Subject: Fixed rock breaker arm for small quarries

Hello,

We equip small quarries and mines. Oversize stones jam their crusher grids, and at present someone climbs down with a bar. We need a fixed hydraulic rock breaker: an arm on a pedestal beside the grid, with a hammer that breaks the stones and also rakes them in. We expect to sell 40 a year.

The grid lies level with the foundation. The hammer must strike straight down anywhere from 3.1 to 4.2 m from the pedestal's centre, with at least 200 J a blow. Its point must hook stones of up to 150 kg and drag them in from 4.8 m. The arm should swing through at least 240 degrees, and make a half turn within 20 seconds.

Our customers already have power packs that give 40 litres a minute at up to 140 bar, with a 24 V DC outlet good for 6 A and a contactor for the pump. The foundation is a block 1.2 m square, and we bond M24 anchors to your pattern. Site cranes lift 1.8 t, so the complete arm must stay below that.

There is no cab. One person with an hour's instruction works it from outside the arm's reach. A stop button must halt the arm and the pump. If a hose to a cylinder bursts, the arm must not fall.

It stands in stone dust and rain all year. Repairs are done in the quarry's own workshop, with a welding set, a lathe and a pillar drill, so worn joints and the hammer's point must be replaceable there.

We aim at a works cost of 30,000 euros without the power pack. How you make it, and who supplies you, is up to you.

Regards,
Purchasing, quarry equipment

# The design

**What the grid asks of the arm**

Two cases set the size: a vertical blow at 4.2 m, and a 150 kg stone on the point with the arm stretched. A telescopic boom would reach, but its slides would run in stone dust. I choose an excavator's layout of boom, stick and tilting hammer, because pins and bushes can be sealed, greased and replaced by a quarry's fitter.

The boom measures 2,820 mm between pins and the stick 1,690. The foot pin stands 1,110 above the foundation and 60 behind the slew axis. With the chisel upright on the grid, the joint limits allow blows from about 2.75 to 4.8 m.

For the load I estimate 730 kg beyond the foot pin, centred 3 m out, plus the stone at 5.6 m: 9.81 × (730 × 3 + 150 × 5.6) is about 30 kN m.

**Lifting it on 140 bar**

One cylinder lies under the boom. Near full stretch its lever is 378 mm. An 80 bore would give 5,027 mm² × 14 MPa × 0.378 m × 0.95 = 25 kN m, which is too little. A 100 bore gives 39. Its 63 rod, taken as a plain column over the full 2,066 mm, buckles at 373 kN against a push of 126 kN at the 160 bar relief.

A straight boom would be simpler to cut. But the lift pin would then hang lower, and the lever at the bottom of the travel would shrink from 336 to about 270 mm. That leaves 28 kN m, so the boom gets a knee.

The stick cylinder lies on the boom's back, where falling rock can reach it but the grid can't. It pulls when the stick is stretched, so its rod costs force. A 40 rod would pull harder than a 50, but taken as a plain column it holds only 77 kN against the 80 kN push of an 80 bore. The barrel stiffens it, yet that is too little margin where rock can knock the rod. I keep the 50, which leaves the pull at the end of the travel open. As plain columns the lift rod has a factor of 3.0 and this one 2.3, where cylinder makers usually ask for about 3.5. Counted with their barrels, as stepped columns, the lift's holds about 555 kN and the stick's 365, or 4.4 and 4.5 times their push at relief. But oil shut in by the over-centre valves can reach their 250 bar, where only 2.8 and 2.9 are left. They must be set to 200, which gives 3.5 and 3.6. A 55 rod in the lift cylinder would hold about 340, or only 2.7 times its push at relief. The tilt cylinder has the stick's section and works two rockers and a link. Stick and tilt thus share pistons, glands, heads and eyes.

Each cylinder carries a double over-centre valve, joined to its ports by steel tube. A burst hose lies outside that valve and can't drop the arm.

**Plate, not castings**

At 40 a year and this price, patterns for a cast boom don't pay. Boom and stick are boxes of laser-cut S355, with turned bosses bored after welding. The boom has 8 mm sides and 10 mm flanges. At the front of the lift lugs it is about 216 deep between flanges. Even if the box carried the whole 31 kN m there alone, with the lift cylinder at relief, the stress would be 31,000,000 / 601,000 = 52 MPa. I want it low, since a hammer shakes every weld. The fatigue life of the welds at the lug ends has yet to be calculated before release.

Baffles stand under the ends of the cylinder lugs and pass their load to the sides. Raking twists the open fork at the nose, so each ear gets a 10 mm doubler that runs 480 back from the nose pin, into the box.

The eleven pivots use quenched and tempered 42CrMo4 pins of 40, 50 and 55 in pressed bronze bushes, with dust seals and grease. The lift cylinder's bush sees 126,000 / (50 × 70) = 36 MPa. A cross bolt locks each pin.

**Turning through 270 degrees**

Two cylinders on a swing post, as on a backhoe, give about 180 degrees. The brief wants 240, so I buy a toothed slewing ring and a motor with brake and reducer. The 14-tooth pinion on 84 teeth, the 2:1 reducer and the 315 cc motor take 3.78 litres a turn. Regulators of 7.5 L/min therefore give 12 degrees a second. I count on 5.7 kN m. The stretched arm's inertia is about 13,000 kg m², so it reaches speed in half a second. Stops on flange and deck limit the swing to 270 degrees.

Both seats of the ring are milled after welding. The pedestal is a twelve-sided cone, folded from two 12 mm plates, on a base 1,000 mm square with sixteen anchor holes. At the boom's peak of 52 kN m, a row of five anchors 860 mm from its opposite row holds about 12 kN each. Tipped over a corner, the last anchor holds about 16.

**The blow**

With these piston areas, oil at 120 bar drives with only 2.0 kN net. Over 67 mm that is 136 J, short of 200. Nitrogen at 10 bar behind the 53 mm tail adds 2.2 kN, and together they give about 280 J before losses. I expect 240 J and some 800 blows a minute, to be measured.

The hammer is three blocks of 140 mm square bar, drawn together by four M20 tie rods and clamped between two 15 mm side plates. Square bar needs no pattern, and each block fits a normal mill. The 53 mm chisel runs in two replaceable bushes. A cross pin keeps it, and driving out one spring pin releases that.

**Buttons, valves and hoses**

Proportional joysticks would move the arm more smoothly, but they need dearer valves and electronics. The price decides for five on-off solenoid valves and ten hold-to-run buttons, a pair for each function. The stop key drops a relay that cuts every coil and the pump's contactor. The spools centre, the holding valves lock the cylinders and the slew brake closes.

The valves sit on a drilled steel manifold under a sheet cover on the turret. Seven hoses loop from it to tubes on the boom's back, and an eighth tube brings the hammer's oil home past the manifold. All are 16 mm, with every other one set back by 75 so that a spanner fits each nut. Feed, both returns, drain and control cable hang in a free loop behind the pedestal, which the slew draws on, and end at a bulkhead on the base.

**Building and mending it**

Pedestal, turret, boom and stick are welded, machined and painted. Then come ring, turret and drive, and the valve bank. The boom arrives with its tubes on and is pinned up, followed by its cylinder, the stick, the other two cylinders, link and rockers. The hammer is stacked on its own and pinned on last, before the cover closes. Two holes in the deck reach every screw of the fixed ring for re-tightening.

**Against the brief**

- Vertical blows from 3.1 to 4.2 m: met, about 2.75 to 4.8 m.
- Raking from 4.8 m: met, about 5.4 m at grid level.
- 150 kg on the point: the boom has reserve. In its last degrees the stick needs 130 to 140 bar, which leaves almost nothing, so this isn't shown. The sum must be redone with weighed parts and the lines' losses. If it passes 140 bar, the stick needs a longer tail lever or a larger bore. To be tested.
- Swing of 240 degrees: met, 270.
- Half turn in 20 s: met by calculation, about 15 s.
- 200 J: estimated at 240, to be tested.
- Below 1.8 t: met by estimate, 1,550 kg dry and about 1,600 with oil and hoses.
- Block of 1.2 m and M24 anchors: met, 1.0 m base with 28 mm holes.
- Supply: met for up to four movements at once, if the contactor's coil and the board's relays together take no more than 6 × 24 − 120 = 24 W. I assume 10, and the buyer must name the coil. The hammer takes up to the full 40 L/min, so other movements slow it. Three coils and the contactor draw 100 W, or 4.2 A. All five valves together would draw 6.7 A, more than the outlet is good for. A relay on the board therefore cuts the slew buttons while a hammer button is held, which leaves 4 × 30 + 10 = 130 W, or 5.4 A.
- Burst hose and stop button: provided for, to be tested on each arm.
- Operator outside the reach: met where the console is bolted down. A loose one could be set up within the arm's sweep, so its foot has four 14 mm holes for M12 anchors in a footing of its own, 7 m from the pedestal's centre. That is 1.45 m beyond the reach of 5.55 m, the arm's lead is 12 m long, and bolted down the console can't tip either. The site must lay that footing and bring its 24 V lead there. The model shows the console near the pedestal, with the spare lead coiled.
- One hour's instruction: to be tested.
- Dust and rain: seals, wipers and paint are provided, life to be tested. The console's panel lies on its lid without a gasket, and must get one.
- Repair on site: met for pins, bushes and chisel. The hammer's ground bores need a specialist.
- 40 a year: suits cut plate and bar work without special tooling.
- 30,000 euros: not costed, and a priced parts list must settle it. Cut plate, shared cylinder parts and plain valves serve it.

Other weak spots are mine too. On-off valves start with a jerk, there are no sensors, so the operator steers by eye, and the console also works unbolted, when it tips at 27 degrees and can stand too near the arm. That hazard stays open: a switch in its foot, which keeps the main relay off until the console is bolted down, isn't in the model yet and must be added.

design.py (build123d, millimetres) builds the pieces and their assembly, and ends with product, the parts list, where each made piece names the folder of its shop programs. Its other words: bodies: what moves as one, the first standing still; joins: how the copies of a body hold; joints: a tree, each at 0 in the pose drawn; stops: copies that meet at the end of a range; loops: pins that close a linkage; couples: gears, screws, belts and cables; cables: drawn only; order: each copy with the way it comes from, and how far; show: about six seconds of the product at work; stands: false if it is held, hung or bolted down; mounted: what a wall, door or bench holds; digs: goes into the ground; yearly: how many are made in a year; spec: the ratings, loads, sizes and flows of such a product; drives: what moves each axis; tools: tool points with their payload. Part 1 of 5:

FILE: design.py
"""Fixed electro-hydraulic rock breaker: pedestal, slewing turret, boom, stick, hammer and push-button console."""

import math
from collections import defaultdict, namedtuple

from build123d import *


# ---------------------------------------------------------------- axes
# The arm works in the plane y = 0. In its frames X is the reach, Y points up and Z runs along the pins.
BASE_TURN = -25  # the base plate's edges against the arm's plane
FOOT_PIN = (-60, 1110)
BOOM_LENGTH, BOOM_ANGLE = 2820, 24.7
STICK_LENGTH, STICK_ANGLE = 1690, -120.9
HAMMER_ANGLE = 97.7
SLEW_RANGE = (-135 + BASE_TURN, 135 + BASE_TURN)
BOOM_RANGE, STICK_RANGE, TILT_RANGE = (-25, 50), (-10, 100), (-60, 80)  # fully curled, the chisel passes clear of the boom cylinder
LIFT_BASE, LIFT_END = (290, 845), (1843, 82)  # boom cylinder: on the turret, on the boom
CROWD_BASE, CROWD_END = (1461, 687), (-340, 217)  # stick cylinder: on the boom, on the stick
TILT_BASE, ROCKER_PIVOT = (305, 335), (1452, 36)  # on the stick
ROCKER_LENGTH, LINK_LENGTH = 345, 320
LINK_EAR = (142, -186)  # on the hammer, from its pivot

# ---------------------------------------------------------------- fits and threads
PIN_PLAY, PRESS, END_PLAY, SHIM_T = 0.2, 0.09, 1, 0.8  # a bush closes by about its press
WELD_GAP, SEAM, EDGE = 0.2, 0.1, 1
SQUEEZE, O_RING_SQUEEZE = 0.15, 0.2  # seals are drawn at their free size
Thread = namedtuple("Thread", "d pitch")
G38, G12, M10F = Thread(16.66, 1.337), Thread(20.96, 1.814), Thread(10, 1)  # ISO 228 pipe threads; the fine one is for plugs and grease nipples
M12F, M14F, M16F, M18F, M20F, M22F, M25F = [Thread(d, 1.5) for d in (12, 14, 16, 18, 20, 22, 25)]
PITCH = {3: 0.5, 4: 0.7, 5: 0.8, 6: 1, 8: 1.25, 10: 1.5, 12: 1.75, 16: 2, 20: 2.5, 24: 3}

# ---------------------------------------------------------------- pedestal
BASE_SIDE, BASE_T, BASE_HOLE = 1000, 25, 360
ANCHOR_D, ANCHOR_PITCH = 28, 215  # for M24 anchors
CONE_T, CONE_H, CONE_FACETS, CONE_FOOT_W, CONE_TOP_W, CONE_BEND = 12, 512, 12, 696, 450, 36  # outside, across the flats: the wall ends under the slewing ring
EARTH_FACET, EARTH_Z = 3, 450  # an earth bolt in each half
RIB_T, RIB_FOOT, RIB_TOP, RIB_SNIPE = 12, 130, 90, 15
FLANGE_D, FLANGE_T, FLANGE_HOLE = 560, 40, 140
DRAIN_D, DRAIN_R = 8.5, 170  # four holes let water and old grease out from inside the ring
SEAT_DEPTH, PILOT_PLAY = 3, 0.1  # the slewing ring's two seats are milled in after welding, and one wall of each centres it
CONE_TOP = BASE_T + CONE_H
SEAT = CONE_TOP + FLANGE_T - SEAT_DEPTH
GREASE_ANGLES, GREASE_R, GREASE_Z, GREASE_RING, GREASE_RING_SEAT = (72, 108), 208, 17, (7, 1.5), (10.2, 1.2)  # ways to the raceway
STOP_RADII, STOP_H, STOP_ANGLE = (75, 140), 50, (360 - SLEW_RANGE[1] + SLEW_RANGE[0]) / 2  # one sector on the flange, one under the deck
BULKHEAD_X, BULKHEAD_Y, BULKHEAD_W, BULKHEAD_H, BULKHEAD_T = -130, 440, 180, 200, 15  # its hoses pass over the anchor studs
BULKHEAD_PORTS, BULKHEAD_SOCKET, BULKHEAD_GREASE = [(-60, 90), (0, 90), (60, 90), (0, 145)], (60, 155), [(-60, 140), (-60, 175)]

# ---------------------------------------------------------------- slewing ring and drive
MODULE, RING_TEETH, PINION_TEETH, PINION_SHIFT, BACKLASH = 6, 84, 14, 0.3, 0.4
PINION_AT, GEAR_W, ROOT_FILLET = 296, 50, 2.4
RING_H, RING_STEP, RACE_D, RING_BORE, RING_FOOT_D = 60, 10, 400, 300, 482
FLANGE_SEAT, DECK_SEAT = (RACE_D - 6, RING_FOOT_D), (RING_BORE - PILOT_PLAY, RACE_D + 8)  # inside and outside diameter
OUTER_PCD, OUTER_SCREWS, INNER_PCD = 450, 20, 350
INNER_ANGLES = [a + k for k in (0, 180) for a in (-30, -15, 0, 15, 30, 75, 90, 105)]
ACCESS_D, ACCESS_ANGLES = 25, (60, 180)  # slewing brings each of the outer ring's screws under one of these holes in the deck
DECK_Z = SEAT + RING_H + RING_STEP - SEAT_DEPTH
SPLINES, SHAFT_D, SPLINE_D, SPLINE_W, SPLINE_FILLET = 8, 36, 42, 7, 0.5  # ISO 14 spline 8 x 36 x 42
MOTOR_SPIGOT, MOTOR_FLANGE_T, MOTOR_SCREWS = 110, 18, [(x, y) for x in (-36, 36) for y in (-82, 82)]
MOTOR_H, MOTOR_PAD = 248, (0, -62, 200)
SLEW_VALVE, SLEW_PORTS, SLEW_VALVE_SCREWS = (78, 56, 35), [(-20, 0), (20, 0)], [(x, y) for x in (-31, 31) for y in (-20, 20)]
GUARD_R, GUARD_T, GUARD_LEG, GUARD_H = 66, 3, 36, 59
CAP_WASHER_D, CAP_WASHER_T = 56, 6

# ---------------------------------------------------------------- turret
DECK_T, DECK_R, DECK_FRONT, DECK_FRONT_W, DECK_REAR, DECK_REAR_W = 30, 260, 375, 320, 368, 210
DECK_TOP = DECK_Z + DECK_T
CHEEK_T, CHEEK_Y = 25, 116
CHEEK = [(-190, DECK_TOP), (362, DECK_TOP), (362, 900, 70), (225, 975, 60), (165, 1210, 80), (-170, 1210, 70)]
NECK_EAR, HOSE_EAR = [(362, 815, 15), (405, 828, 15), (405, 932, 15), (304, 932, 60)], [(-85, 1210, 15), (-90, 1296, 15), (-140, 1296, 15), (-172, 1150, 80)]  # for the feed's clamps
VALVE_CHEEK = [*CHEEK[:2], *NECK_EAR, *CHEEK[3:5], *HOSE_EAR]
NECK_CLAMP_X, HOSE_CLAMP_AT = -385, (115, 1257)
WEB_T, WEB_H, WEB_AT = 20, 280, (-110, 90)
ANCHOR_OD, ANCHOR_BOLT = 80, 48
ANCHOR_LUG_T, ANCHOR_LUG_Y, ANCHOR_LUG = 20, 44, [(200, DECK_TOP), (362, DECK_TOP), (340, 830), (238, 850)]
TRAY_T, TRAY_Z, TRAY_X, TRAY_BACK, TRAY_LIP = 6, 715, (-374, 240), -150, 92
SADDLE_X, SADDLE_Y, SADDLE_SCREWS = (-45, 125), (-322, -196), [(0, -222), (70, -222)]
COVER_T, COVER_FACE, COVER_DEPTH = 3, -330, 142
COVER_FRONT, COVER_STEP, COVER_REAR, COVER_LOW, COVER_HIGH, COVER_BEND = -385, -145, 250, 1048, 1206, 12
COVER_SCREWS = [(-232, 787), (150, 787)]
COVER_RESTS, COVER_BOLT_Y = [(-185, COVER_LOW), (110, COVER_HIGH)], -280  # the cover's top lies on two brackets and is bolted to them
BRACKET_L, BRACKET_W, BRACKET_T = 177, 40, 8

# ---------------------------------------------------------------- valves
MANIFOLD_L, MANIFOLD_H, MANIFOLD_D, MANIFOLD_AT = 380, 100, 85, (30, 880)
MOUNT_T, MANIFOLD_SINK, MANIFOLD_SCREWS = 4, (14, 9), [(x, y) for x in (-110, 110) for y in (-40, 40)]
STATIONS = {name: 55 * (k - 2.5) for k, name in enumerate(("relief", "boom", "stick", "tilt", "hammer", "slew"))}
VALVE_SCREWS = [(-15.5, -21.5), (-16.25, 19), (16.25, 19), (15.5, -21.5)]  # ISO 4401-03 valve face
VALVE_PT, VALVE_AB, VALVE_PORT_D, WORK_WAY_D = 10.4, 8.8, 7, 8
GALLERY_D, GALLERY_Y, GALLERY_DEPTH = 14, 24, 67
WORK_PORTS = [(name, side, depth) for name in list(STATIONS)[1:] for side, depth in ((1, 14), (-1, 50)) if (name, side) != ("hammer", -1)]
VALVE_GRIP, COIL_END, PLUG_Y, PLUG_Z = 42, 102, 84, 68
JUNCTION, JUNCTION_AT, JUNCTION_SCREWS = (100, 70, 60), (-270, -260), [(0, -45), (0, 45)]
JUNCTION_TOP, JUNCTION_SIDE, JUNCTION_MAIN = [(36 - 18 * k, -18) for k in range(5)], [(-22 + 18 * (k % 2), 48 - 18 * (k // 2)) for k in range(5)], (19, 20)
COIL_GLAND, MAIN_GLAND = (14, 15), (22, 24)  # across, long

# ---------------------------------------------------------------- pivots
RING_OD, BUSH_OD = {40: 66, 50: 80, 55: 86}, {40: 50, 50: 60, 55: 65}
RING_L, COLLAR_L, LOCK_AT, LOCK_HOLE, COLLAR_FLAT, COLLAR_FLAT_L = 30, 55, 41, 10.5, 3, 25
SEAL_W, GROOVE_W, GROOVE_DEPTH = 4, 5, 1  # dust seal; grease groove in a bush
GREASE_HOLE, PIN_CHAMFER, PIN_HEAD, PIN_RELIEF = 5, 2, (52, 8), (0.5, 3)

# ---------------------------------------------------------------- boom
BOOM_W, BOOM_SIDE_T, BOOM_FLANGE_T, BOOM_FLANGE_W = 210, 8, 10, 225  # width and thicknesses
BOOM_FOOT_R, BOOM_NOSE_R = 84, 74
KNEE_TOP, KNEE_UNDER = (841, 790, 670), (897, 456, 450)  # corner and radius
FORK_TOP, FORK_UNDER, FORK_DEPTH, FORK_LEAN = 230, 105, 250, 40  # the nose baffle leans, and shuts the box close behind the stick's sweep
FORK_DOUBLER_T, FORK_DOUBLER_L, FORK_DOUBLER_NOTCH = 10, 480, 115  # flush with the eye
DOUBLER_INSET, DOUBLER_T = 10, 4
FOOT_DOUBLER_L, FOOT_DOUBLER_NOTCH = 475, 115
STRAP_AT, STRAP_W, STRAP_T = 1178, 80, 4
FOOT_BOSS_OD, FOOT_BOSS_L = 100, 2 * (CHEEK_Y - END_PLAY)
LIFT_LUG_T, LIFT_LUG_Y, LIFT_LUG_R, LIFT_LUG_SPAN = 20, 42, 66, (905, 1185)
LUG_T, LUG_Y, LUG_R, CROWD_LUG_SPAN = 15, 50, 56, (1290, 1580)
BAFFLE_T, BAFFLE_INSET = 10, 8  # a baffle stands under each end of each pair of lugs, and hands their load to the sides
BAFFLE_AT = {"foot": (0, 110), "knee": (0, 720), "crowd rear": (1, CROWD_LUG_SPAN[1] - BAFFLE_INSET), "crowd front": (1, CROWD_LUG_SPAN[0] + BAFFLE_INSET),
             "middle": (1, LIFT_LUG_SPAN[1] - BAFFLE_INSET), "lift": (1, LIFT_LUG_SPAN[0] + BAFFLE_INSET), "nose": (1, FORK_DEPTH, FORK_LEAN)}

# ---------------------------------------------------------------- stick and linkage
STICK_W, STICK_SIDE_T, STICK_FLANGE_T, STICK_LIP, STICK_BEND = 160, 6, 8, 5, 20
STICK_BOX = [(-185, 318), (-185, 97), (-18, -57), (90, -57), (230, 0)]  # from the back's top round the heel
STICK_NOSE_R, NOSE_T, NOSE_LEG, STICK_BAFFLE_X = 60, 5, 20, 330
NOSE_DOUBLER_X, NOSE_DOUBLER_NOTCH = 1342, 36
STICK_BOSS_L, STICK_BOSS_OD, SMALL_BOSS_OD = 172, 85, 75
FORK_Y = STICK_BOSS_L / 2 + END_PLAY
TAIL_T = 15
TAIL = [(-470, 205, 42), (-275, 102, 120), (-196, 78, 30), (-135, 88, 60), (106, 232, 20), (100, 279, 10), (-235, 326, 120), (-385, 262, 60)]
TAIL_LUG_Y, TAIL_LUG_R, TAIL_LUG_SPAN, TAIL_BOLT = 38, 50, (115, 310), 30
TILT_LUG_SPAN = (185, 445)
ROCKER_T, ROCKER_END_R, ROCKER_BOW, ROCKER_W = 20, 42, 48, 54
LINK_WEB_T, LINK_WEB_W, LINK_NOTCH = 25, 156, 72

# ---------------------------------------------------------------- cylinders
Size = namedtuple("Size", "bore od rod head_od pin eye_od eye_w flat")
SMALL, LARGE = Size(80, 95, 50, 119, 40, 90, 70, 38), Size(100, 114, 63, 124, 50, 110, 80, 46)
CAP_L, CAP_RIM, CAP_SPIGOT, CAP_NECK = 32, 14, 8, 60
ROOT_FACE, BUTT_BEVEL, ROD_BEVEL = 1, 4, 12  # weld grooves: a V between cap and barrel, backed by the spigot, and a bevel under the rod's eye; beads are not drawn
HEAD_L, HEAD_SOCKET, HEAD_THREAD_L, HEAD_PORT = 100, 12, 28, 28
GLAND_RIM, GLAND_L, GLAND_THREAD_L, GLAND_PITCH, ROD_PLAY = 8, 56, 22, 2, 0.1
WIPER, U_RING, O_RING = (4, 5, 2), (5, 10, 18), (3.2, 5, 46)  # groove depth, width, and distance from the gland's front
WIPER_MOUTH, WIPER_LIP = 5.5, 3  # ISO 6195 A housing: the mouth is so much wider than the rod, and the lip stands out through it
PISTON_L, PISTON_STUB, PISTON_STUB_D, PISTON_SOCKET, PISTON_PLAY, PISTON_SEAL = 75, 25, 52, 22, 0.6, (7, 14)
GUIDE_RING, GUIDE_RINGS, GUIDE_PLAY, PISTON_O_RING = (1.5, 10), (29, 61), 0.1, (2.4, 4, 65)  # groove depth, width and start
PISTON_SINK, PISTON_SINK_D, PISTON_HOLE, WASHER_T, ROD_THREAD_L = 24, 38, 22, 3, 46
BARREL_LEAD, ROD_LEAD, ROD_LEAD_ANGLE = (1.5, 4), 2.5, 30  # lead-ins for the seals: across, along
PORT_OD, PORT_SPIGOT, PORT_WAY, PORT_THREAD_L, PORT_H = 28, (14, 4), 8, 13, {"tall": 40, "middle": 28, "low": 23}
BANJO_H, BANJO_REACH, SOCKET_L = 22, 34, 12
HOLDING_VALVE, HOLDING_NIPPLE, NIPPLE_Y, VALVE_POST_D = (36, 54, 90), 34, 14, 22
RAM_TUBE, BOOM_TUBE, FEED_TUBE = (12, 1.5), (16, 1.5), (18, 2)  # outside and wall
NUT_FLATS = {12: 22, 16: 30, 18: 32}  # ISO 8434-1 nuts 12L, 16S and 18L
Ram = namedtuple("Ram", "name size front valve ports")  # gland's front and valve's middle from the base pin
LIFT = Ram("Boom", LARGE, 1030, 680, ("middle", "low"))
CROWD = Ram("Stick", SMALL, 1078, 372, ("tall", "middle"))
TILT = Ram("Tilt", SMALL, 880, 205, ("tall", "middle"))

# ---------------------------------------------------------------- tubes and clamps
TUBE_RISE, TUBE_BEND, TUBE_PITCH, TUBE_PAIRS = 22, 32, 29, (31, 94)
TUBE_CORNER, TUBE_TAIL, TUBE_TAIL_ANGLE, TUBE_FRONT, TUBE_LEAVE = 330, 90, 140, 730, 20
TUBE_STAGGER = 75  # every other tube lies so much further back, which leaves a spanner room on each nut
CLAMPS_LOW, CLAMPS_HIGH = (385, 750), (870, 1245, 1690)
Clamp = namedtuple("Clamp", "d width rise gap tubes bolts screw")  # DIN 3015: size 2, and size 3 for the feed hoses
HOSE, HAMMER_HOSE, FEED_HOSE = 17, 21, 25  # DN10, DN12 and DN16
TWIN = Clamp(BOOM_TUBE[0], 53, TUBE_RISE, 1, (-TUBE_PITCH / 2, TUBE_PITCH / 2), (0,), (8, 40))
SINGLE = Clamp(BOOM_TUBE[0], 42, TUBE_RISE, 1, (0,), (-13, 13), (6, 35))
CLAMP = {"twin": TWIN, "single": SINGLE, "neck": SINGLE._replace(d=FEED_TUBE[0]), "hose": Clamp(FEED_HOSE, 67, 27, 0, (-18, 18), (0,), (8, 50))}
CLAMP_L, CLAMP_BASE_T, CLAMP_COVER_T = 30, 8, 5  # weld plate with its nuts, and pressed cover, are drawn solid
STICK_TUBE, STICK_CLAMPS = ((320, 148), (1030, 47)), (235, 505)
UNION_L, FITTING_L = 62, 40
ADAPTER_HEX, REGULATOR_HEX, CONE_STUD, SWIVEL_THREAD, HOSE_END_L, GREASE_END_L = 8, 30, 14, 11, 50, 36
BIGHT_X, BIGHT_R = 90, 215
TIE_W, TIE_T, TIES_FROM, TIES_SLOPE, TIES_PITCH = 8, 1.5, (395, -100, 1147), 32, 64  # three ties hold the feed hoses together

# ---------------------------------------------------------------- hammer
PLATE_T, BODY, AXIS_Y, BACK_X = 15, 140, -457, 125
EAR_R, LINK_EAR_R, EAR_DOUBLER_T, EAR_DOUBLER_R = 66, 52, 12, 45
EAR_WAIST, EAR_WAIST_R = 10, 450
JOGGLE_ANGLE, JOGGLE, JOGGLE_R, JOGGLE_EDGES = -26.5, (-160, -236), 45, (-84, 262)
PLATE_REAR, PLATE_FRONT, PLATE_UNDER, PLATE_CORNER = 122, -454, -591, 48
PLATE_THROAT = [(-258, -268, 200), (-454, -335, 22)]
WINDOW = [(2, -322, 12), (-108, -272, 14), (-207, -352, 14), (-207, -465, 12), (-4, -465, 12)]
CROSS_BOLTS, CROSS_HOLE, SPACER = [(x, AXIS_Y + y) for x in (80, -365) for y in (-93, 93)], 26, (40, 7)
SPACER_L = BODY - 0.3  # so that the plates bite on the body first
DOWEL_D, DOWEL_DEPTH = 49, 8
DOWELS = [(58, DOWEL_D + 1), (520, DOWEL_D)]  # place and pocket: the front pair takes the thrust
# Along the blow, from the back face but for the overall lengths
BACK_L, CYLINDER_L, FRONT_L, CHISEL_TIP = 140, 330, 296, 1200
FRONT_AT = BACK_L + CYLINDER_L
REGISTER_D, REGISTER_L, REGISTER_PLAY = 80, 8, 0.1  # the cylinder's spigot centres the front head
TIE_D, TIE_AT, TIE_HOLE, TIE_IN, TIE_OUT, TIE_THREAD_L = 20, 50, 21, 35, 32, 45
GAS_D, GAS_DEPTH, RETAINER_D, RETAINER_L, RETAINER_OUT = 68, 120, 72, 60, 10
LAND_D, NOSE_D, TAIL_D, NECK_D, STRIKER_D, HAMMER_PLAY = 60, 55, 53, 56, 44, 0.06
STRIKER = {"tail": 105, "upper land": 262, "neck": 285, "lower land": 325, "nose": 385, "taper": 538, "tip": 546, "face": 570}
UPPER_CHAMBER, LOWER_CHAMBER, LAND_END, CHAMBER_D, NECK_FILLET = 245, 384, 400, 68, 1.5
CUSHION_D, CUSHION_END = 60.1, 412  # oil trapped here stops the striker when the chisel is down
STRIKER_SEALS, RETAINER_SEALS, SEAL_SECTION = (434, 445), (10, 21, 32), (4, 7)
NOSE_RELIEF, TAIL_RELIEF, RELIEF_W, RELIEF_WAY_D = 424, 43, 6, 5  # grooves to tank between each chamber and its seals, which so bear return pressure only
RELIEF_DEPTH, RETAINER_GROOVE, STRIKER_WIPER_AT = 4, 1.5, 456
RETAINER_O_RING, RETAINER_RINGS = (2.4, 4), (3, 33)
SPOOL_D, SPOOL_AT, SPOOL_BORE_END, SPOOL_NECK_D, SPOOL_STEM_D, SPOOL_STROKE, SPOOL_CAP_L = 20, 50, 326, 14, 12, 20, 45
SPOOL_CAP_D, SPOOL_CAP_EDGE, SPOOL_CAP_FLOOR, SPOOL_CAP_LEAD = 22, 0.3, 4, (0.6, 1.6)
SPOOL_CAP_RING, SPOOL_CAP_GROOVE = (1.6, 2.7, 2), (1, 5)  # O-ring groove: depth, width, start; oil groove: depth, width
SPOOL = {"stem": 178, "rear land": 205, "neck": 232, "front land": 261, "nose": 312, "end": SPOOL_BORE_END}
PORT_RING_D, BALANCE_GROOVE, BALANCE_AT = 23, (0.5, 1), (209, 215, 221, 227, 267, 273, 279, 292, 305)  # rings in the bore and grooves in the lands lead the oil all round the spool
OIL_D, PILOT_D, OIL_SIDE, OIL_SLANT, GALLERY_SIDE, GALLERY_UP = 12, 8, 22, 38, 20, 46
OIL_AT = {"stem": 155, "vent": 189, "in": 215, "upper": 236, "out": 257, "drain": 296, "signal": 319, "lower": 392,
          "tail relief": BACK_L - RETAINER_OUT + TAIL_RELIEF + RELIEF_W / 2, "nose relief": NOSE_RELIEF + RELIEF_W / 2}
IMPACT_D, BREATHER_AT = 62, 540
THRUST_D, THRUST_AT, THRUST_LIP, THRUST_L, THRUST_MOUTH = 72, 575, 20, 82, 2
FRONT_BUSH_D, FRONT_BUSH_L, FRONT_MOUTH = 80, 76, (4, 7)  # the mouth leads the chisel in: across, along
SPRING_PIN_D, SPRING_PIN_L, STOP_PIN_BITE, NOTCH_R, NOTCH_DEPTH, THRUST_NOTCH = 12, 120, 4, 8, 4.3, 17  # a stop pin lies in a notch of each bush
CHISEL_D, CHISEL_STUB_D, CHISEL_PLAY, CHISEL_END, CHISEL_DROP, FLAT_END_R = 53, 45, 1, (30, 16), 30, 12
KEEPER_D, KEEPER_PLAY, KEEPER_AT, KEEPER_OFFSET = 22, 0.2, 671, 26
KEEPER_NECK_D, KEEPER_NECK = 16, (46.5, 57.5)  # one at each end, so that the spring pin locks it either way round
ADAPTER_H = 66
HAMMER_PORT_L, ADAPTER_STUD_L = 15, 14  # G1/2 port and stud end, ISO 1179; the tap drill runs on into the gallery

# ---------------------------------------------------------------- console
CONSOLE_AT, CONSOLE_TURN, CONSOLE_TILT, CONSOLE_Z = (-295, -1285), 56, 34, 746
FOOT_D, FOOT_T, POST, SLEEVE, SLEEVE_Z, POST_HOLE_Z = 440, 10, (60, 3), (71, 5), 575, 50
FOOT_HOLE_D, FOOT_HOLE_R = 14, 190  # for M12 anchors
BOX_W, BOX_D, BOX_H, BOX_T, LID_T = 360, 270, 145, 3, 4
BOX_HOLE, BOX_GLAND = 20.5, (-100, 40)  # one gland in the floor over the post, one in the right wall
PANEL_W, PANEL_D, PANEL_T, PANEL_Y, PANEL_LAP = 330, 228, 2, -16, 18
PANEL_SCREWS = [(x * (PANEL_W - PANEL_LAP) / 2, PANEL_Y + y * (PANEL_D - PANEL_LAP) / 2) for x in (-1, 1) for y in (-1, 1)]
BUTTON_HOLE, BUTTON_L = 22.5, 52  # IEC 60947-5-1 panel hole
GREEN_AT, RED_AT = [[(56 * k, y) for k in range(-2, 3)] for y in (-14, -84)]
STARTER_AT, SELECTOR_AT = (-72, 50), (30, 46)
BOARD_W, BOARD_D, BOARD_T, BOARD_AT, BOARD_TURN, BOARD_Z = 150, 80, 1.6, (-90, -16), -90, 10
TERMINALS = {"supply": (57, -22), "enable": (-50, -22), "buttons": (0, 0), "valves": (0, 25.5)}
LEAD_COIL_AT, LEAD_COIL_R = (0, 1300), 250
BOARD_SCREWS = [(x, y) for x in (-70, 0, 70) for y in (-35, 35)]


# ================================================================ geometry
UP = (Align.CENTER, Align.CENTER, Align.MIN)
DOWN = (Align.CENTER, Align.CENTER, Align.MAX)
X, Y, Z = Vector(1, 0, 0), Vector(0, 1, 0), Vector(0, 0, 1)


def xy(p):
    return Vector(*tuple(p)[:2])


def toward(angle, length=1):
    return Vector(math.cos(math.radians(angle)), math.sin(math.radians(angle))) * length


def heading(a, b):
    return math.degrees(math.atan2((xy(b) - xy(a)).Y, (xy(b) - xy(a)).X))


def left(way):
    return Vector(-way.Y, way.X).normalized()


def tangent(a, b):
    """The straight between two circles (x, y, r); a positive radius is passed anticlockwise."""
    (p, r), (q, s) = [(xy(c), c[2] if len(c) > 2 else 0) for c in (a, b)]
    normal = toward(heading(p, q) - math.degrees(math.asin((s - r) / (q - p).length)) + 90)
    return p - normal * r, q - normal * s


def crossing(a, u, b, v):
    return a + u * ((b - a).cross(v).Z / u.cross(v).Z)


def course(points, radii, closed=False):
    """Straights and arcs along points, with each corner rounded by its radius."""
    marks, n = [], len(points)
    for k, (p, r) in enumerate(zip(points, radii)):
        if not r:
            marks.append((p,))
            continue
        u, v = (points[k - 1] - p).normalized(), (points[(k + 1) % n] - p).normalized()
        half = math.radians(u.get_angle(v)) / 2
        marks.append((p + u * (r / math.tan(half)), p + (u + v).normalized() * (r / math.sin(half) - r), p + v * (r / math.tan(half))))
    edges = []
    for k, mark in enumerate(marks):
        if len(mark) == 3:
            edges.append(Edge.make_three_point_arc(*mark))
        if (closed or k < n - 1) and (marks[(k + 1) % n][0] - mark[-1]).length > 1e-6:
            edges.append(Edge.make_line(mark[-1], marks[(k + 1) % n][0]))
    return Wire(edges)


def outline(corners):
    """A face through corners (x, y) or (x, y, radius)."""
    corners = [tuple(c) for c in corners]
    if sum(xy(a).cross(xy(b)).Z for a, b in zip(corners, corners[1:] + corners[:1])) < 0:
        corners.reverse()
    return Face(course([xy(c) for c in corners], [c[2] if len(c) > 2 else 0 for c in corners], closed=True))


def corner(p, r=0):
    return (p.X, p.Y, r)


def hull(circles):
    """A face drawn tight round circles (x, y, r), listed anticlockwise."""
    lines = [tangent(a, b) for a, b in zip(circles, circles[1:] + circles[:1])]
    edges = []
    for c, before, after in zip(circles, lines[-1:] + lines, lines):
        if c[2]:
            edges.append(Edge.make_tangent_arc(before[1], before[1] - before[0], after[0]))
        edges.append(Edge.make_line(*after))
    return Face(Wire(edges))


def turns(path):
    """The angle by which a path turns left at each of its points."""
    return [0, *((heading(b, c) - heading(a, b) + 180) % 360 - 180 for a, b, c in zip(path, path[1:], path[2:])), 0]


def beside(path, by):
    """The points of a path, moved to its left."""
    ways = [(xy(b) - xy(a)).normalized() for a, b in zip(path, path[1:])]
    return [xy(p) + left(u + v) * (by / math.cos(math.radians(t / 2))) for p, u, v, t in zip(path, ways[:1] + ways, ways + ways[-1:], turns(path))]


Strip = namedtuple("Strip", "path t r width")  # the sheet lies left of the path; r is the inside radius


def section(strip):
    """The edge view of a bent strip."""
    near = [corner(xy(p), 0 if not t else strip.r + strip.t * (t > 0)) for p, t in zip(strip.path, turns(strip.path))]
    far = [corner(p, 0 if not t else strip.r + strip.t * (t < 0)) for p, t in zip(beside(strip.path, strip.t), turns(strip.path))]
    return outline(near + far[::-1])


def bent(strip):
    with BuildPart() as part:
        extrude(section(strip), strip.width / 2, both=True)
    return part.part


def plate(face, t, holes=()):
    """A cut plate on z = 0 with round holes (x, y, d)."""
    with BuildPart() as part:
        extrude(face, t, dir=Z)
        for x, y, d in holes:
            with Locations((x, y, t)):
                Hole(d / 2)
    return part.part


def rectangle(w, h, r=0, at=(0, 0)):
    return outline([(at[0] + x * w / 2, at[1] + y * h / 2, r) for x, y in ((-1, -1), (1, -1), (1, 1), (-1, 1))])


def turned(profile):
    """A solid of revolution about Z, from its half section (r, z)."""
    with BuildPart() as part:
        revolve(Plane.XZ * outline(profile), Axis.Z)
    return part.part


def sleeve(od, bore, z0, z1, outer=0, inner=0):
    """The half section of a ring, with its edges chamfered."""
    r, s = od / 2, bore / 2
    outside = [(r - outer, z0), (r, z0 + outer), (r, z1 - outer), (r - outer, z1)] if outer else [(r, z0), (r, z1)]
    return outside + ([(s + inner, z1), (s, z1 - inner), (s, z0 + inner), (s + inner, z0)] if inner else [(s, z1), (s, z0)])


Drilling = namedtuple("Drilling", "at along d depth thread thread_l", defaults=(None, 0))


def tapped(at, along, d, length, depth=None):
    thread = d if isinstance(d, Thread) else Thread(d, PITCH[d])
    return Drilling(at, along, round((thread.d - thread.pitch) * 10) / 10, depth or length + 2 * thread.pitch, thread, length)


def tapped_through(at, along, d, t):
    return tapped(at, along, d, t + 2.2 * tapped(at, along, d, t).thread.pitch)


def drilled(holes):
    """The room that drills and taps take."""
    rooms = []
    for h in holes:
        mouth = [(h.thread.d / 2, 0), (h.thread.d / 2, h.thread_l), (h.d / 2, h.thread_l)] if h.thread else [(h.d / 2, 0)]
        room = turned([(0, -2), (mouth[0][0], -2), *mouth[1:], (h.d / 2, h.depth), (0, h.depth + 0.3 * h.d)])
        rooms.append(Plane(h.at, z_dir=h.along) * room)
    return rooms


Run = namedtuple("Run", "points radii size")  # a tube's centre line


def tube(run):
    d, wall = run.size
    path = course(run.points, run.radii)
    with BuildPart() as part:
        with BuildSketch(Plane(run.points[0], z_dir=run.points[1] - run.points[0])):
            Circle(d / 2)
            Circle(d / 2 - wall, mode=Mode.SUBTRACT)
        sweep(path=path)
    return part.part


def gear(teeth, shift=0, backlash=0):
    """Involute teeth of 20 degrees, with a tooth on +X."""
    pitch, alpha = MODULE * teeth / 2, math.radians(20)
    base, tip, root = pitch * math.cos(alpha), pitch + MODULE * (1 + shift), pitch - MODULE * (1.25 - shift)
    involute = lambda a: math.tan(a) - a
    thick = MODULE * (math.pi / 2 + 2 * shift * math.tan(alpha)) - backlash
    half = lambda r: math.degrees(thick / 2 / pitch + involute(alpha) - involute(math.acos(min(base / r, 1))))
    start = max(base, root)
    radii = [start + (tip - start) * f for f in (0, 0.08, 0.25, 0.5, 0.75, 1)]
    edges = []
    for k in range(teeth):
        mid, step = 360 * k / teeth, 360 / teeth
        rise, fall = [[toward(mid + side * half(r), r) for r in radii] for side in (-1, 1)]
        feet = [toward(mid + a, root) for a in (-half(start), half(start), step / 2, step - half(start))]
        flanks = [Edge.make_spline(f) if teeth < 40 else Edge.make_three_point_arc(f[0], f[3], f[5]) for f in (rise, fall)]
        edges += [*flanks, Edge.make_line(rise[-1], fall[-1]), Edge.make_three_point_arc(*feet[1:])]
        if root < base:
            edges += [Edge.make_line(feet[0], rise[0]), Edge.make_line(fall[0], feet[1])]
    return Face(Wire(edges))


# ================================================================ frames and linkage
def at(frame, p=(0, 0), angle=0, z=0):
    return frame * Location((xy(p).X, xy(p).Y, z), (0, 0, angle))


def on(frame, p, axis, x=None):
    """A place in a frame, with its Z along axis."""
    return frame * Plane(Vector(p), x_dir=x, z_dir=axis).location


def point(frame, p=(0, 0, 0)):
    return (frame * Location(Vector(p))).position


def way(frame, v=Z):
    return point(frame, v) - point(frame)


def spun(p, angle, about=(0, 0)):
    return xy(about) + (xy(p) - xy(about)).rotate(Axis.Z, angle)


def knuckle(tilt):
    """Where rocker, link and tilt rod meet, on the stick."""
    ear = Vector(STICK_LENGTH, 0) + spun(LINK_EAR, HAMMER_ANGLE + tilt)
    span = (ear - xy(ROCKER_PIVOT)).length
    opening = math.acos((ROCKER_LENGTH**2 + span**2 - LINK_LENGTH**2) / (2 * ROCKER_LENGTH * span))
    return xy(ROCKER_PIVOT) + toward(heading(ROCKER_PIVOT, ear) + math.degrees(opening), ROCKER_LENGTH)


WORLD = Location()
BASE = at(WORLD, angle=BASE_TURN)
ARM = Plane((0, 0, 0), x_dir=-X, z_dir=Y).location
BOOM = at(ARM, FOOT_PIN, BOOM_ANGLE)
STICK = at(BOOM, (BOOM_LENGTH, 0), STICK_ANGLE)
HAMMER = at(STICK, (STICK_LENGTH, 0), HAMMER_ANGLE)
BLOW = on(HAMMER, (BACK_X, AXIS_Y, 0), -X, x=Y)  # Z along the chisel, X toward the ears
ROCKER = at(STICK, ROCKER_PIVOT, heading(ROCKER_PIVOT, knuckle(0)))
LINK = at(STICK, knuckle(0), heading(knuckle(0), Vector(STICK_LENGTH, 0) + spun(LINK_EAR, HAMMER_ANGLE)))
MANIFOLD = on(WORLD, (MANIFOLD_AT[0], -CHEEK_Y - CHEEK_T - MOUNT_T - MANIFOLD_D, MANIFOLD_AT[1]), -Y, x=X)
CONSOLE = at(WORLD, CONSOLE_AT, CONSOLE_TURN)
DESK = CONSOLE * Location((0, 0, CONSOLE_Z), (CONSOLE_TILT, 0, 0))

# Each cylinder: the frame that carries its base, its base pin, its rod pin at a joint angle, and the joint's range
STROKES = {
    LIFT: (ARM, LIFT_BASE, lambda a: xy(FOOT_PIN) + spun(LIFT_END, BOOM_ANGLE + a), BOOM_RANGE),
    CROWD: (BOOM, CROWD_BASE, lambda a: Vector(BOOM_LENGTH, 0) + spun(CROWD_END, STICK_ANGLE + a), STICK_RANGE),
    TILT: (STICK, TILT_BASE, knuckle, TILT_RANGE),
}


def span(ram, angle=0):
    _, base, end, _ = STROKES[ram]
    return (end(angle) - xy(base)).length


def closed(ram):
    return math.floor(min(span(ram, a) for a in STROKES[ram][3]))


def opened(ram):
    return math.ceil(max(span(ram, a) for a in STROKES[ram][3]))


def floor_at(size):
    return size.flat + CAP_L + CAP_SPIGOT


def head_at(ram):
    return ram.front - GLAND_RIM - HEAD_L


def barrel_length(ram):
    return head_at(ram) + HEAD_SOCKET - ram.size.flat - CAP_L


def rod_length(ram):
    return closed(ram) - ram.size.flat - floor_at(ram.size) - PISTON_L + PISTON_SOCKET


def stop_length(ram):
    return ram.front - GLAND_RIM - GLAND_L - floor_at(ram.size) - PISTON_L - (opened(ram) - closed(ram))


def ports_at(ram):
    return floor_at(ram.size) + PORT_OD / 2, head_at(ram) + HEAD_PORT


# The boom's edges: the foot's and the nose's straight, each from its end toward the knee
FOOT_CIRCLE, NOSE_CIRCLE = (0, 0, BOOM_FOOT_R), (BOOM_LENGTH, 0, BOOM_NOSE_R)
BACK = (tangent(KNEE_TOP[:2], FOOT_CIRCLE)[1], tangent(NOSE_CIRCLE, KNEE_TOP[:2])[0])
UNDER = (tangent(FOOT_CIRCLE, KNEE_UNDER[:2])[0], tangent(KNEE_UNDER[:2], NOSE_CIRCLE)[1])


def boom_back(end, along, rise=0):
    """A point over the boom's back, measured from the foot (0) or the nose (1)."""
    run = (xy(KNEE_TOP) - BACK[end]).normalized()
    return BACK[end] + run * along + left(run) * rise * (-1 if end else 1)


def boom_under(end, along, drop=0):
    run = (xy(KNEE_UNDER) - UNDER[end]).normalized()
    return UNDER[end] + run * along + left(run) * drop * (1 if end else -1)


BACK_ANGLES = (heading(BACK[0], KNEE_TOP), heading(KNEE_TOP, BACK[1]))
UNDER_ANGLES = (heading(UNDER[0], KNEE_UNDER), heading(KNEE_UNDER, UNDER[1]))


def boom_section(end, along, lean=0):
    """Middle, angle and depth of a plate that stands between the boom's flanges, square or leaning."""
    angle = (BACK_ANGLES[end] + UNDER_ANGLES[end]) / 2 + lean
    top = boom_back(end, along)
    bottom = crossing(top, toward(angle + 90), UNDER[end], toward(UNDER_ANGLES[end]))
    over, under = [BAFFLE_T / 2 * abs(math.tan(math.radians(flange[end] - angle))) for flange in (BACK_ANGLES, UNDER_ANGLES)]
    return (top + bottom + toward(angle + 90, under - over)) / 2, angle, round((top - bottom).length - over - under, 1)


STICK_NOSE = (STICK_LENGTH, 0, STICK_NOSE_R)
BELLY_END, BACK_END = tangent(STICK_BOX[-1], STICK_NOSE)[1], tangent(STICK_NOSE, STICK_BOX[0])[0]
BELLY_WAY, BACK_WAY = (BELLY_END - xy(STICK_BOX[-1])).normalized(), (BACK_END - xy(STICK_BOX[0])).normalized()
NOSE_CORNER = crossing(BELLY_END, BELLY_WAY, BACK_END, BACK_WAY)


def stick_back(x):
    return crossing(Vector(x, 0), Y, BACK_END, BACK_WAY)


def stick_baffle():
    top, bottom = stick_back(STICK_BAFFLE_X + BAFFLE_T / 2), crossing(Vector(STICK_BAFFLE_X - BAFFLE_T / 2, 0), Y, BELLY_END, BELLY_WAY)
    return Vector(STICK_BAFFLE_X, (top.Y + bottom.Y) / 2), round(top.Y - bottom.Y - 2 * STICK_FLANGE_T - 1.5 * WELD_GAP, 1)


# ================================================================ pedestal
def make_base_plate():
    anchors = [(i * ANCHOR_PITCH, j * ANCHOR_PITCH, ANCHOR_D) for i in range(-2, 3) for j in range(-2, 3) if 2 in (abs(i), abs(j))]
    return plate(rectangle(BASE_SIDE, BASE_SIDE, 5), BASE_T, [(0, 0, BASE_HOLE), *anchors])


CONE_LEAN = math.atan2((CONE_FOOT_W - CONE_TOP_W) / 2, CONE_H)
FACET_TURN = 360 / CONE_FACETS
FACET_TAPER = math.atan(math.sin(CONE_LEAN) * math.tan(math.radians(FACET_TURN / 2)))  # of each edge against the facet's middle
CONE_FOLD = 2 * math.asin(math.cos(CONE_LEAN) * math.sin(math.radians(FACET_TURN / 2)))
FOLD_SETBACK, SEAM_SETBACK = (CONE_BEND + CONE_T) * math.tan(CONE_FOLD / 2), CONE_T * math.tan(CONE_FOLD / 2) + SEAM / 2
FACET_ENDS = (CONE_T * math.tan(CONE_LEAN), (CONE_H - 2 * WELD_GAP) / math.cos(CONE_LEAN))


def facet_plane(k):
    """A facet's outer face, from the middle of its foot: Y runs up the slope, Z inward."""
    out = toward(FACET_TURN * (k + 1))
    return Plane(out * CONE_FOOT_W / 2, x_dir=-left(out), z_dir=-out * math.cos(CONE_LEAN) - Z * math.sin(CONE_LEAN))


def facet_edge(side, setback):
    """Foot and top of a line that runs beside a facet's edge."""
    half = CONE_FOOT_W / 2 * math.tan(math.radians(FACET_TURN / 2)) - setback / math.cos(FACET_TAPER)
    return [Vector(side * (half - y * math.tan(FACET_TAPER)), y) for y in FACET_ENDS]


def facet(k):
    """The flat between two folds; at a seam it runs on until the inner edges meet."""
    first, last = k == 0, k == CONE_FACETS // 2 - 1
    return [*facet_edge(1, SEAM_SETBACK if first else FOLD_SETBACK), *facet_edge(-1, SEAM_SETBACK if last else FOLD_SETBACK)[::-1]]


EARTH_PLACE = facet_plane(EARTH_FACET).location * Location((0, EARTH_Z / math.cos(CONE_LEAN), 0))
EARTH_HOLE = tapped_through(point(EARTH_PLACE), way(EARTH_PLACE), 8, CONE_T)


def make_cone():
    """One half of the twelve-sided pedestal; the square edges of the two halves open to a V for the seam."""
    with BuildPart() as cone:
        for k in range(CONE_FACETS // 2):
            plane = facet_plane(k)
            extrude(plane * outline(facet(k)), CONE_T, dir=plane.z_dir)
            if k:
                foot, top = [plane.from_local_coords(p) for p in facet_edge(1, FOLD_SETBACK)]
                edge = Face(Wire.make_polygon([foot, top, top + plane.z_dir * CONE_T, foot + plane.z_dir * CONE_T]))
                revolve(edge, Axis(top + plane.z_dir * (CONE_BEND + CONE_T), foot - top), math.degrees(CONE_FOLD))
        add(drilled([EARTH_HOLE]), mode=Mode.SUBTRACT)
    return cone.part


def make_cone_rib():  # from the base plate up to the flange
    wall = lambda z: CONE_FOOT_W / 2 - CONE_T / math.cos(CONE_LEAN) - WELD_GAP - z * math.tan(CONE_LEAN)
    snipe, high = RIB_SNIPE, CONE_H - RIB_SNIPE
    return plate(outline([(wall(0) - RIB_FOOT, 0), (wall(0) - snipe, 0), (wall(snipe), snipe), (wall(high), high), (wall(CONE_H) - snipe, CONE_H), (wall(CONE_H) - RIB_TOP, CONE_H)]), RIB_T)


FLANGE_FACE = FLANGE_T - SEAT_DEPTH
RING_SCREWS = [toward(360 * (k + 0.5) / OUTER_SCREWS, OUTER_PCD / 2) for k in range(OUTER_SCREWS)]
FLANGE_DRAINS = [Drilling(toward(BASE_TURN + 45 + 90 * k, DRAIN_R) + Z * FLANGE_T, -Z, DRAIN_D, FLANGE_T + 2) for k in range(4)]
GREASE_PORTS = [toward(angle, GREASE_R) + Z * FLANGE_FACE for angle in GREASE_ANGLES]
FLANGE_HOLES = [*(tapped(p + Z * FLANGE_FACE, -Z, 16, 23, 27) for p in RING_SCREWS), *(Drilling(p, -Z, GREASE_HOLE, FLANGE_FACE - GREASE_Z) for p in GREASE_PORTS)]
FLANGE_WAYS = [tapped(toward(angle, FLANGE_D / 2) + Z * GREASE_Z, -toward(angle), M10F, 10, FLANGE_D / 2 - GREASE_R + 3) for angle in GREASE_ANGLES]


def make_flange():
    with BuildPart() as flange:
        Cylinder(FLANGE_D / 2, FLANGE_T, align=UP)
        Hole(FLANGE_HOLE / 2)
        add(turned(sleeve(*FLANGE_SEAT[::-1], FLANGE_FACE, FLANGE_T)), mode=Mode.SUBTRACT)
        add(drilled(FLANGE_HOLES + FLANGE_WAYS + FLANGE_DRAINS), mode=Mode.SUBTRACT)
        with Locations(*GREASE_PORTS):
            Hole(GREASE_RING_SEAT[0] / 2, GREASE_RING_SEAT[1])
    return flange.part


def make_slew_stop():
    with BuildPart() as stop:
        with BuildSketch():
            add(outline([(0, 0), *(corner(toward(side * STOP_ANGLE / 2, 2 * STOP_RADII[1])) for side in (-1, 1))]))
            Circle(STOP_RADII[1], mode=Mode.INTERSECT)
            Circle(STOP_RADII[0], mode=Mode.SUBTRACT)
        extrude(amount=STOP_H)
    return stop.part


BULKHEAD_HOLES = [tapped_through((x, y, BULKHEAD_T), -Z, thread, BULKHEAD_T)
                  for thread, spots in ((G12, BULKHEAD_PORTS), (M25F, [BULKHEAD_SOCKET]), (M10F, BULKHEAD_GREASE)) for x, y in spots]


def make_bulkhead():
    w = BULKHEAD_W / 2
    with BuildPart() as bulkhead:
        extrude(outline([(-w, 0), (w, 0), (w, BULKHEAD_H, 20), (-w, BULKHEAD_H, 20)]), BULKHEAD_T)
        add(drilled(BULKHEAD_HOLES), mode=Mode.SUBTRACT)
    return bulkhead.part


# ================================================================ slewing ring and drive
def race(r):
    return [(r, RING_H / 2 - 7), (r + 12, RING_H / 2 + 5), (r, RING_H / 2 + 17)]


def make_outer_ring():
    foot = (RING_FOOT_D - PILOT_PLAY) / 2
    with BuildPart() as ring:
        extrude(Plane.XY.offset(RING_H - GEAR_W) * gear(RING_TEETH, backlash=BACKLASH), GEAR_W, dir=Z)
        add(turned([(0, 0), (foot - EDGE, 0), (foot, EDGE), (foot, RING_H - GEAR_W), (0, RING_H - GEAR_W)]))
        add(turned([(0, 0), (RACE_D / 2, 0), *race(RACE_D / 2), (RACE_D / 2, RING_H), (0, RING_H)]), mode=Mode.SUBTRACT)
        with Locations(*[p + Z * RING_H for p in RING_SCREWS]):
            CounterBoreHole(8.75, 13, 20)
        with Locations(*[toward(a, GREASE_R) for a in GREASE_ANGLES]):
            Cylinder(GREASE_HOLE / 2, RING_H / 2 + 5, align=UP, mode=Mode.SUBTRACT)
    return ring.part


def make_inner_ring():
    r, top = RACE_D / 2 - 0.1, RING_H + RING_STEP
    with BuildPart() as ring:
        add(turned([(RING_BORE / 2, RING_STEP), (r, RING_STEP), *race(r), (r, top), (RING_BORE / 2 + EDGE, top), (RING_BORE / 2, top - EDGE)]))
        with Locations(*[toward(a, INNER_PCD / 2) + Z * top for a in INNER_ANGLES]):
            Hole(8, 32)
    return ring.part


PAD = Plane(MOTOR_PAD, x_dir=X, z_dir=-Y).location


def make_slew_motor():
    """Reducer, brake and orbital motor, standing on their flange."""
    spigot = MOTOR_SPIGOT / 2 - 0.05
    with BuildPart() as motor:
        add(turned([(25.1, -20), (spigot - 1, -20), (spigot, -19), (spigot, 0), (69, 0), (69, 56, 4), (62, 56), (62, 112, 3), (52, 112), (52, 128), (57, 128),
                    (57, 172), (54, 172), (54, 178), (57, 178), (57, 232, 10), (42, MOTOR_H, 6), (0, MOTOR_H), (0, 60), (25.1, 60)]))
        with BuildSketch():
            RectangleRounded(108, 200, 18)
            Circle(25.1, mode=Mode.SUBTRACT)
            with Locations(*MOTOR_SCREWS):
                Circle(6.75, mode=Mode.SUBTRACT)
        extrude(amount=MOTOR_FLANGE_T)
        with Locations(PAD):
            Box(*SLEW_VALVE[:2], 30, align=DOWN)
            with Locations(*SLEW_PORTS, *SLEW_VALVE_SCREWS):
                Hole(4, 14)
        with PolarLocations(30, 7), Locations((0, 0, MOTOR_H)):
            Cylinder(7, 7, align=UP)
        with Locations((0, 0, MOTOR_H)):
            Hole(G38.d / 2, 14)
    return motor.part


def make_slew_valve():
    """Flanged on the motor's ports: it brakes the slew with oil, and lets the spring brake in only once the turret stands."""
    wide, high, t = SLEW_VALVE
    with BuildPart() as valve:
        add(plate(rectangle(wide, high, 3), t, [*((*p, 8.5) for p in SLEW_VALVE_SCREWS), *((*p, 8) for p in SLEW_PORTS)]))
        with Locations(*[(*p, t) for p in SLEW_PORTS]):
            Hole(G38.d / 2, 14)
        for side in (1, -1):
            add(Plane((side * wide / 2, 0, t / 2), z_dir=X * side) * stack((-22, 0, 8), (14, 8, 16)))
    return valve.part


PINION_Z = SEAT + RING_H - GEAR_W + 2


def spline(od, width):
    """The corners of the straight-sided teeth, from inside the bore."""
    root, tip = SHAFT_D / 2 - EDGE, od / 2
    return [corner(spun((r, side * width / 2), 360 * k / SPLINES), SPLINE_FILLET * (r == tip)) for k in range(SPLINES) for r, side in ((root, -1), (tip, -1), (tip, 1), (root, 1))]


def make_slew_shaft():
    """The drive's splined output shaft, from the pinion's underside."""
    r, top = SHAFT_D / 2 - 0.01, DECK_TOP + 59.9 - PINION_Z
    with BuildPart() as shaft:
        add(turned([(0, 1), (r - 1, 1), (r, 2), (r, GEAR_W), (25, GEAR_W), (25, top), (0, top)]))
        extrude(Plane.XY.offset(2) * outline(spline(SPLINE_D - 0.4, SPLINE_W - 0.04)), GEAR_W - 2, dir=Z)
        Cylinder(6, 30, align=UP, mode=Mode.SUBTRACT)
    return shaft.part


def make_pinion():
    with BuildPart() as pinion:
        with BuildSketch() as teeth:
            add(gear(PINION_TEETH, PINION_SHIFT, BACKLASH))
            fillet(teeth.vertices().group_by(lambda v: round(Vector(v).length, 2))[0], ROOT_FILLET)
        extrude(amount=GEAR_W, dir=Z)
        add(turned([(0, 0), *sleeve(200, SHAFT_D, 0, GEAR_W, inner=EDGE)[:1:-1], (0, GEAR_W)]), mode=Mode.SUBTRACT)
        extrude(outline(spline(SPLINE_D, SPLINE_W)), GEAR_W, dir=Z, mode=Mode.SUBTRACT)
    return pinion.part


def make_pinion_washer():
    return plate(Circle(CAP_WASHER_D / 2), CAP_WASHER_T, [(0, 0, 13)])

def make_pinion_guard():
    with BuildPart() as guard:
        with BuildSketch():
            Circle(GUARD_R + GUARD_T)
            Rectangle(GUARD_LEG, 2 * (GUARD_R + GUARD_T), align=(Align.MAX, Align.CENTER))
            Circle(GUARD_R, mode=Mode.SUBTRACT)
            Rectangle(2 * GUARD_R, 2 * GUARD_R, align=(Align.MAX, Align.CENTER), mode=Mode.SUBTRACT)
        extrude(amount=GUARD_H)
    return guard.part


# ================================================================ turret
DECK_HOLES = [*(Drilling(toward(a, INNER_PCD / 2) + Z * DECK_T, -Z, 17.5, DECK_T + 2) for a in INNER_ANGLES),
              *(Drilling(toward(a, OUTER_PCD / 2) + Z * DECK_T, -Z, ACCESS_D, DECK_T + 2) for a in ACCESS_ANGLES),
              *(tapped_through((PINION_AT + x, y, DECK_T), -Z, 12, DECK_T) for x, y in MOTOR_SCREWS),
              *(tapped_through((x, y, DECK_T), -Z, 12, DECK_T) for x, y in SADDLE_SCREWS)]


def deck_outline():
    with BuildSketch() as deck:
        Circle(DECK_R)
        add(rectangle(DECK_FRONT, DECK_FRONT_W, 15, (-DECK_FRONT / 2, 0)))
        add(rectangle(DECK_REAR, DECK_REAR_W, 45, (DECK_REAR / 2, 0)))
    return deck.sketch


def make_deck():
    with BuildPart() as deck:
        extrude(deck_outline(), DECK_T)
        add(turned(sleeve(*DECK_SEAT[::-1], 0, SEAT_DEPTH)), mode=Mode.SUBTRACT)
        with Locations((PINION_AT, 0, DECK_T)):
            Hole(MOTOR_SPIGOT / 2)
        add(drilled(DECK_HOLES), mode=Mode.SUBTRACT)
    return deck.part


def make_cheek(corners=CHEEK):
    return plate(outline(corners), CHEEK_T, [(*FOOT_PIN, RING_OD[55] + 2 * WELD_GAP), (*LIFT_BASE, ANCHOR_OD + 2 * WELD_GAP)])


CHEEK_HOLES = [tapped_through((-MANIFOLD_AT[0] - x, MANIFOLD_AT[1] + y, 0), Z, 8, CHEEK_T) for x, y in MANIFOLD_SCREWS]


def make_valve_cheek():
    with BuildPart() as cheek:
        add(make_cheek(VALVE_CHEEK))
        add(drilled(CHEEK_HOLES), mode=Mode.SUBTRACT)
    return cheek.part


def make_anchor_lug():  # cradles the anchor boss beside the cylinder's eye
    return plate(outline(ANCHOR_LUG), ANCHOR_LUG_T, [(*LIFT_BASE, ANCHOR_OD + 2 * WELD_GAP)])


def make_turret_web():
    w, notch = CHEEK_Y, 20
    return plate(outline([(-w + notch, 0), (w - notch, 0), (w, notch), (w, WEB_H), (-w, WEB_H), (-w, notch)]), WEB_T)


TRAY_FRONT = COVER_FACE + COVER_T
TRAY = Strip([(TRAY_FRONT, TRAY_LIP), (TRAY_FRONT, 0), (TRAY_BACK, 0), (TRAY_BACK, 45)], TRAY_T, TRAY_T, TRAY_X[1] - TRAY_X[0])
TRAY_MID = sum(TRAY_X) / 2
TRAY_HOLES = [*(tapped_through((TRAY_FRONT, z - TRAY_Z, x - TRAY_MID), X, 6, TRAY_T) for x, z in COVER_SCREWS),
              *(tapped_through((JUNCTION_AT[1] + y, TRAY_T, JUNCTION_AT[0] + x - TRAY_MID), -Y, 5, TRAY_T) for x, y in JUNCTION_SCREWS),
              *(Drilling((y, TRAY_T, x - TRAY_MID), -Y, 24, TRAY_T + 2) for x, y in SADDLE_SCREWS)]
SADDLE_H = TRAY_Z - DECK_TOP
SADDLE = Strip([(SADDLE_X[0], SADDLE_H), (SADDLE_X[0], 0), (SADDLE_X[1], 0), (SADDLE_X[1], SADDLE_H)], 5, 5, SADDLE_Y[1] - SADDLE_Y[0])
SADDLE_HOLES = [Drilling((x, SADDLE.t, sum(SADDLE_Y) / 2 - y), -Y, 13.5, SADDLE.t + 2) for x, y in SADDLE_SCREWS]
COVER_PATH = [(COVER_REAR, COVER_HIGH - 40), (COVER_REAR, COVER_HIGH), (COVER_STEP, COVER_HIGH), (COVER_STEP, COVER_LOW), (COVER_FRONT, COVER_LOW), (COVER_FRONT, TRAY_Z)]
COVER_RIM = Strip(COVER_PATH, COVER_T, COVER_BEND, COVER_DEPTH)


def make_tray():
    with BuildPart() as tray:
        add(bent(TRAY))
        add(drilled(TRAY_HOLES), mode=Mode.SUBTRACT)
    return tray.part


def make_tray_saddle():
    with BuildPart() as saddle:
        add(bent(SADDLE))
        add(drilled(SADDLE_HOLES), mode=Mode.SUBTRACT)
    return saddle.part


def make_cover_face():
    rim = [(*p, COVER_BEND + COVER_T * (t > 0)) for p, t in zip(COVER_PATH, turns(COVER_PATH)) if t]
    return plate(outline([(COVER_REAR, TRAY_Z, 3), *rim, COVER_PATH[-1]]), COVER_T, [(x, z, 6.6) for x, z in COVER_SCREWS])


RIM_HOLES = [Drilling((x, z, TRAY_FRONT + COVER_DEPTH / 2 - COVER_BOLT_Y), -Y, 9, COVER_T + 2) for x, z in COVER_RESTS]
CHEEK_FACE = -CHEEK_Y - CHEEK_T
BRACKET_HOLE = tapped_through((0, COVER_BOLT_Y - CHEEK_FACE, BRACKET_T), -Z, 8, BRACKET_T)


def make_cover_rim():
    with BuildPart() as rim:
        add(bent(COVER_RIM))
        add(drilled(RIM_HOLES), mode=Mode.SUBTRACT)
    return rim.part


def make_cover_bracket():
    w = BRACKET_W / 2
    with BuildPart() as bracket:
        extrude(outline([(-w, 0), (-w, -BRACKET_L, 10), (w, -BRACKET_L, 10), (w, 0)]), BRACKET_T, dir=Z)
        add(drilled([BRACKET_HOLE]), mode=Mode.SUBTRACT)
    return bracket.part


def manifold_holes():
    """Pressure and tank galleries along the bar, slanted ways down to them, and the work ports on top."""
    end, top = MANIFOLD_L / 2, MANIFOLD_H / 2
    holes = []
    for side in (1, -1):
        for ahead in (1, -1):
            mouth = (-ahead * end, side * GALLERY_Y, -GALLERY_DEPTH)
            holes += [tapped(mouth, X * ahead, G12 if ahead > 0 else G38, 15), Drilling(mouth, X * ahead, GALLERY_D, end + 1)]
        slant = Vector(0, side * GALLERY_Y, -GALLERY_DEPTH)
        holes += [Drilling(X * (x + side * VALVE_PT) - slant.normalized() * 2, slant.normalized(), VALVE_PORT_D, round(slant.length) + 2) for x in STATIONS.values()]
    for name, side, depth in WORK_PORTS:
        mouth = (STATIONS[name], top, -depth)
        holes += [Drilling((STATIONS[name], side * VALVE_AB, 0), -Z, VALVE_PORT_D, depth + 4),
                  tapped(mouth, -Y, G38, 13), Drilling(mouth, -Y, WORK_WAY_D, top - side * VALVE_AB)]
    holes += [tapped((x + dx, dy, 0), -Z, 5, 11) for x in STATIONS.values() for dx, dy in VALVE_SCREWS]
    return holes + [Drilling((x, y, 0), -Z, 9, MANIFOLD_D + 2) for x, y in MANIFOLD_SCREWS]


def make_manifold():
    with BuildPart() as manifold:
        Box(MANIFOLD_L, MANIFOLD_H, MANIFOLD_D, align=DOWN)
        add(drilled(manifold_holes()), mode=Mode.SUBTRACT)
        with Locations(*MANIFOLD_SCREWS):
            Hole(MANIFOLD_SINK[0] / 2, MANIFOLD_SINK[1])
    return manifold.part


def valve_body():
    with BuildPart() as body:
        with BuildSketch():
            RectangleRounded(46, 58, 3)
            with Locations(*VALVE_SCREWS):
                Circle(2.75, mode=Mode.SUBTRACT)
        extrude(amount=VALVE_GRIP)
        Box(20, 58, 50, align=UP)
    return body.part


def make_solenoid_valve():
    with BuildPart() as valve:
        add(valve_body())
        for side in (1, -1):
            with Locations(Plane((0, side * 29, 25), z_dir=Y * side)):
                Cylinder(10, COIL_END - 29, align=UP)
                with Locations((0, 0, 6)):
                    Cylinder(22, 54, align=UP)
            with Locations((0, side * (PLUG_Y - 15), 44)):
                Box(28, 30, 42, align=UP)
    return valve.part


def make_relief_valve():
    with BuildPart() as valve:
        add(valve_body())
        with Locations(Plane((0, 29, 24), z_dir=Y)):
            Cylinder(15, 36, align=UP)
            Cylinder(6, 66, align=UP)
    return valve.part


JUNCTION_GLANDS = [*((Plane((x, y, JUNCTION[2])), COIL_GLAND) for x, y in JUNCTION_TOP),
                   *((Plane((JUNCTION[0] / 2, *p), z_dir=X), MAIN_GLAND if p == JUNCTION_MAIN else COIL_GLAND) for p in (*JUNCTION_SIDE, JUNCTION_MAIN))]
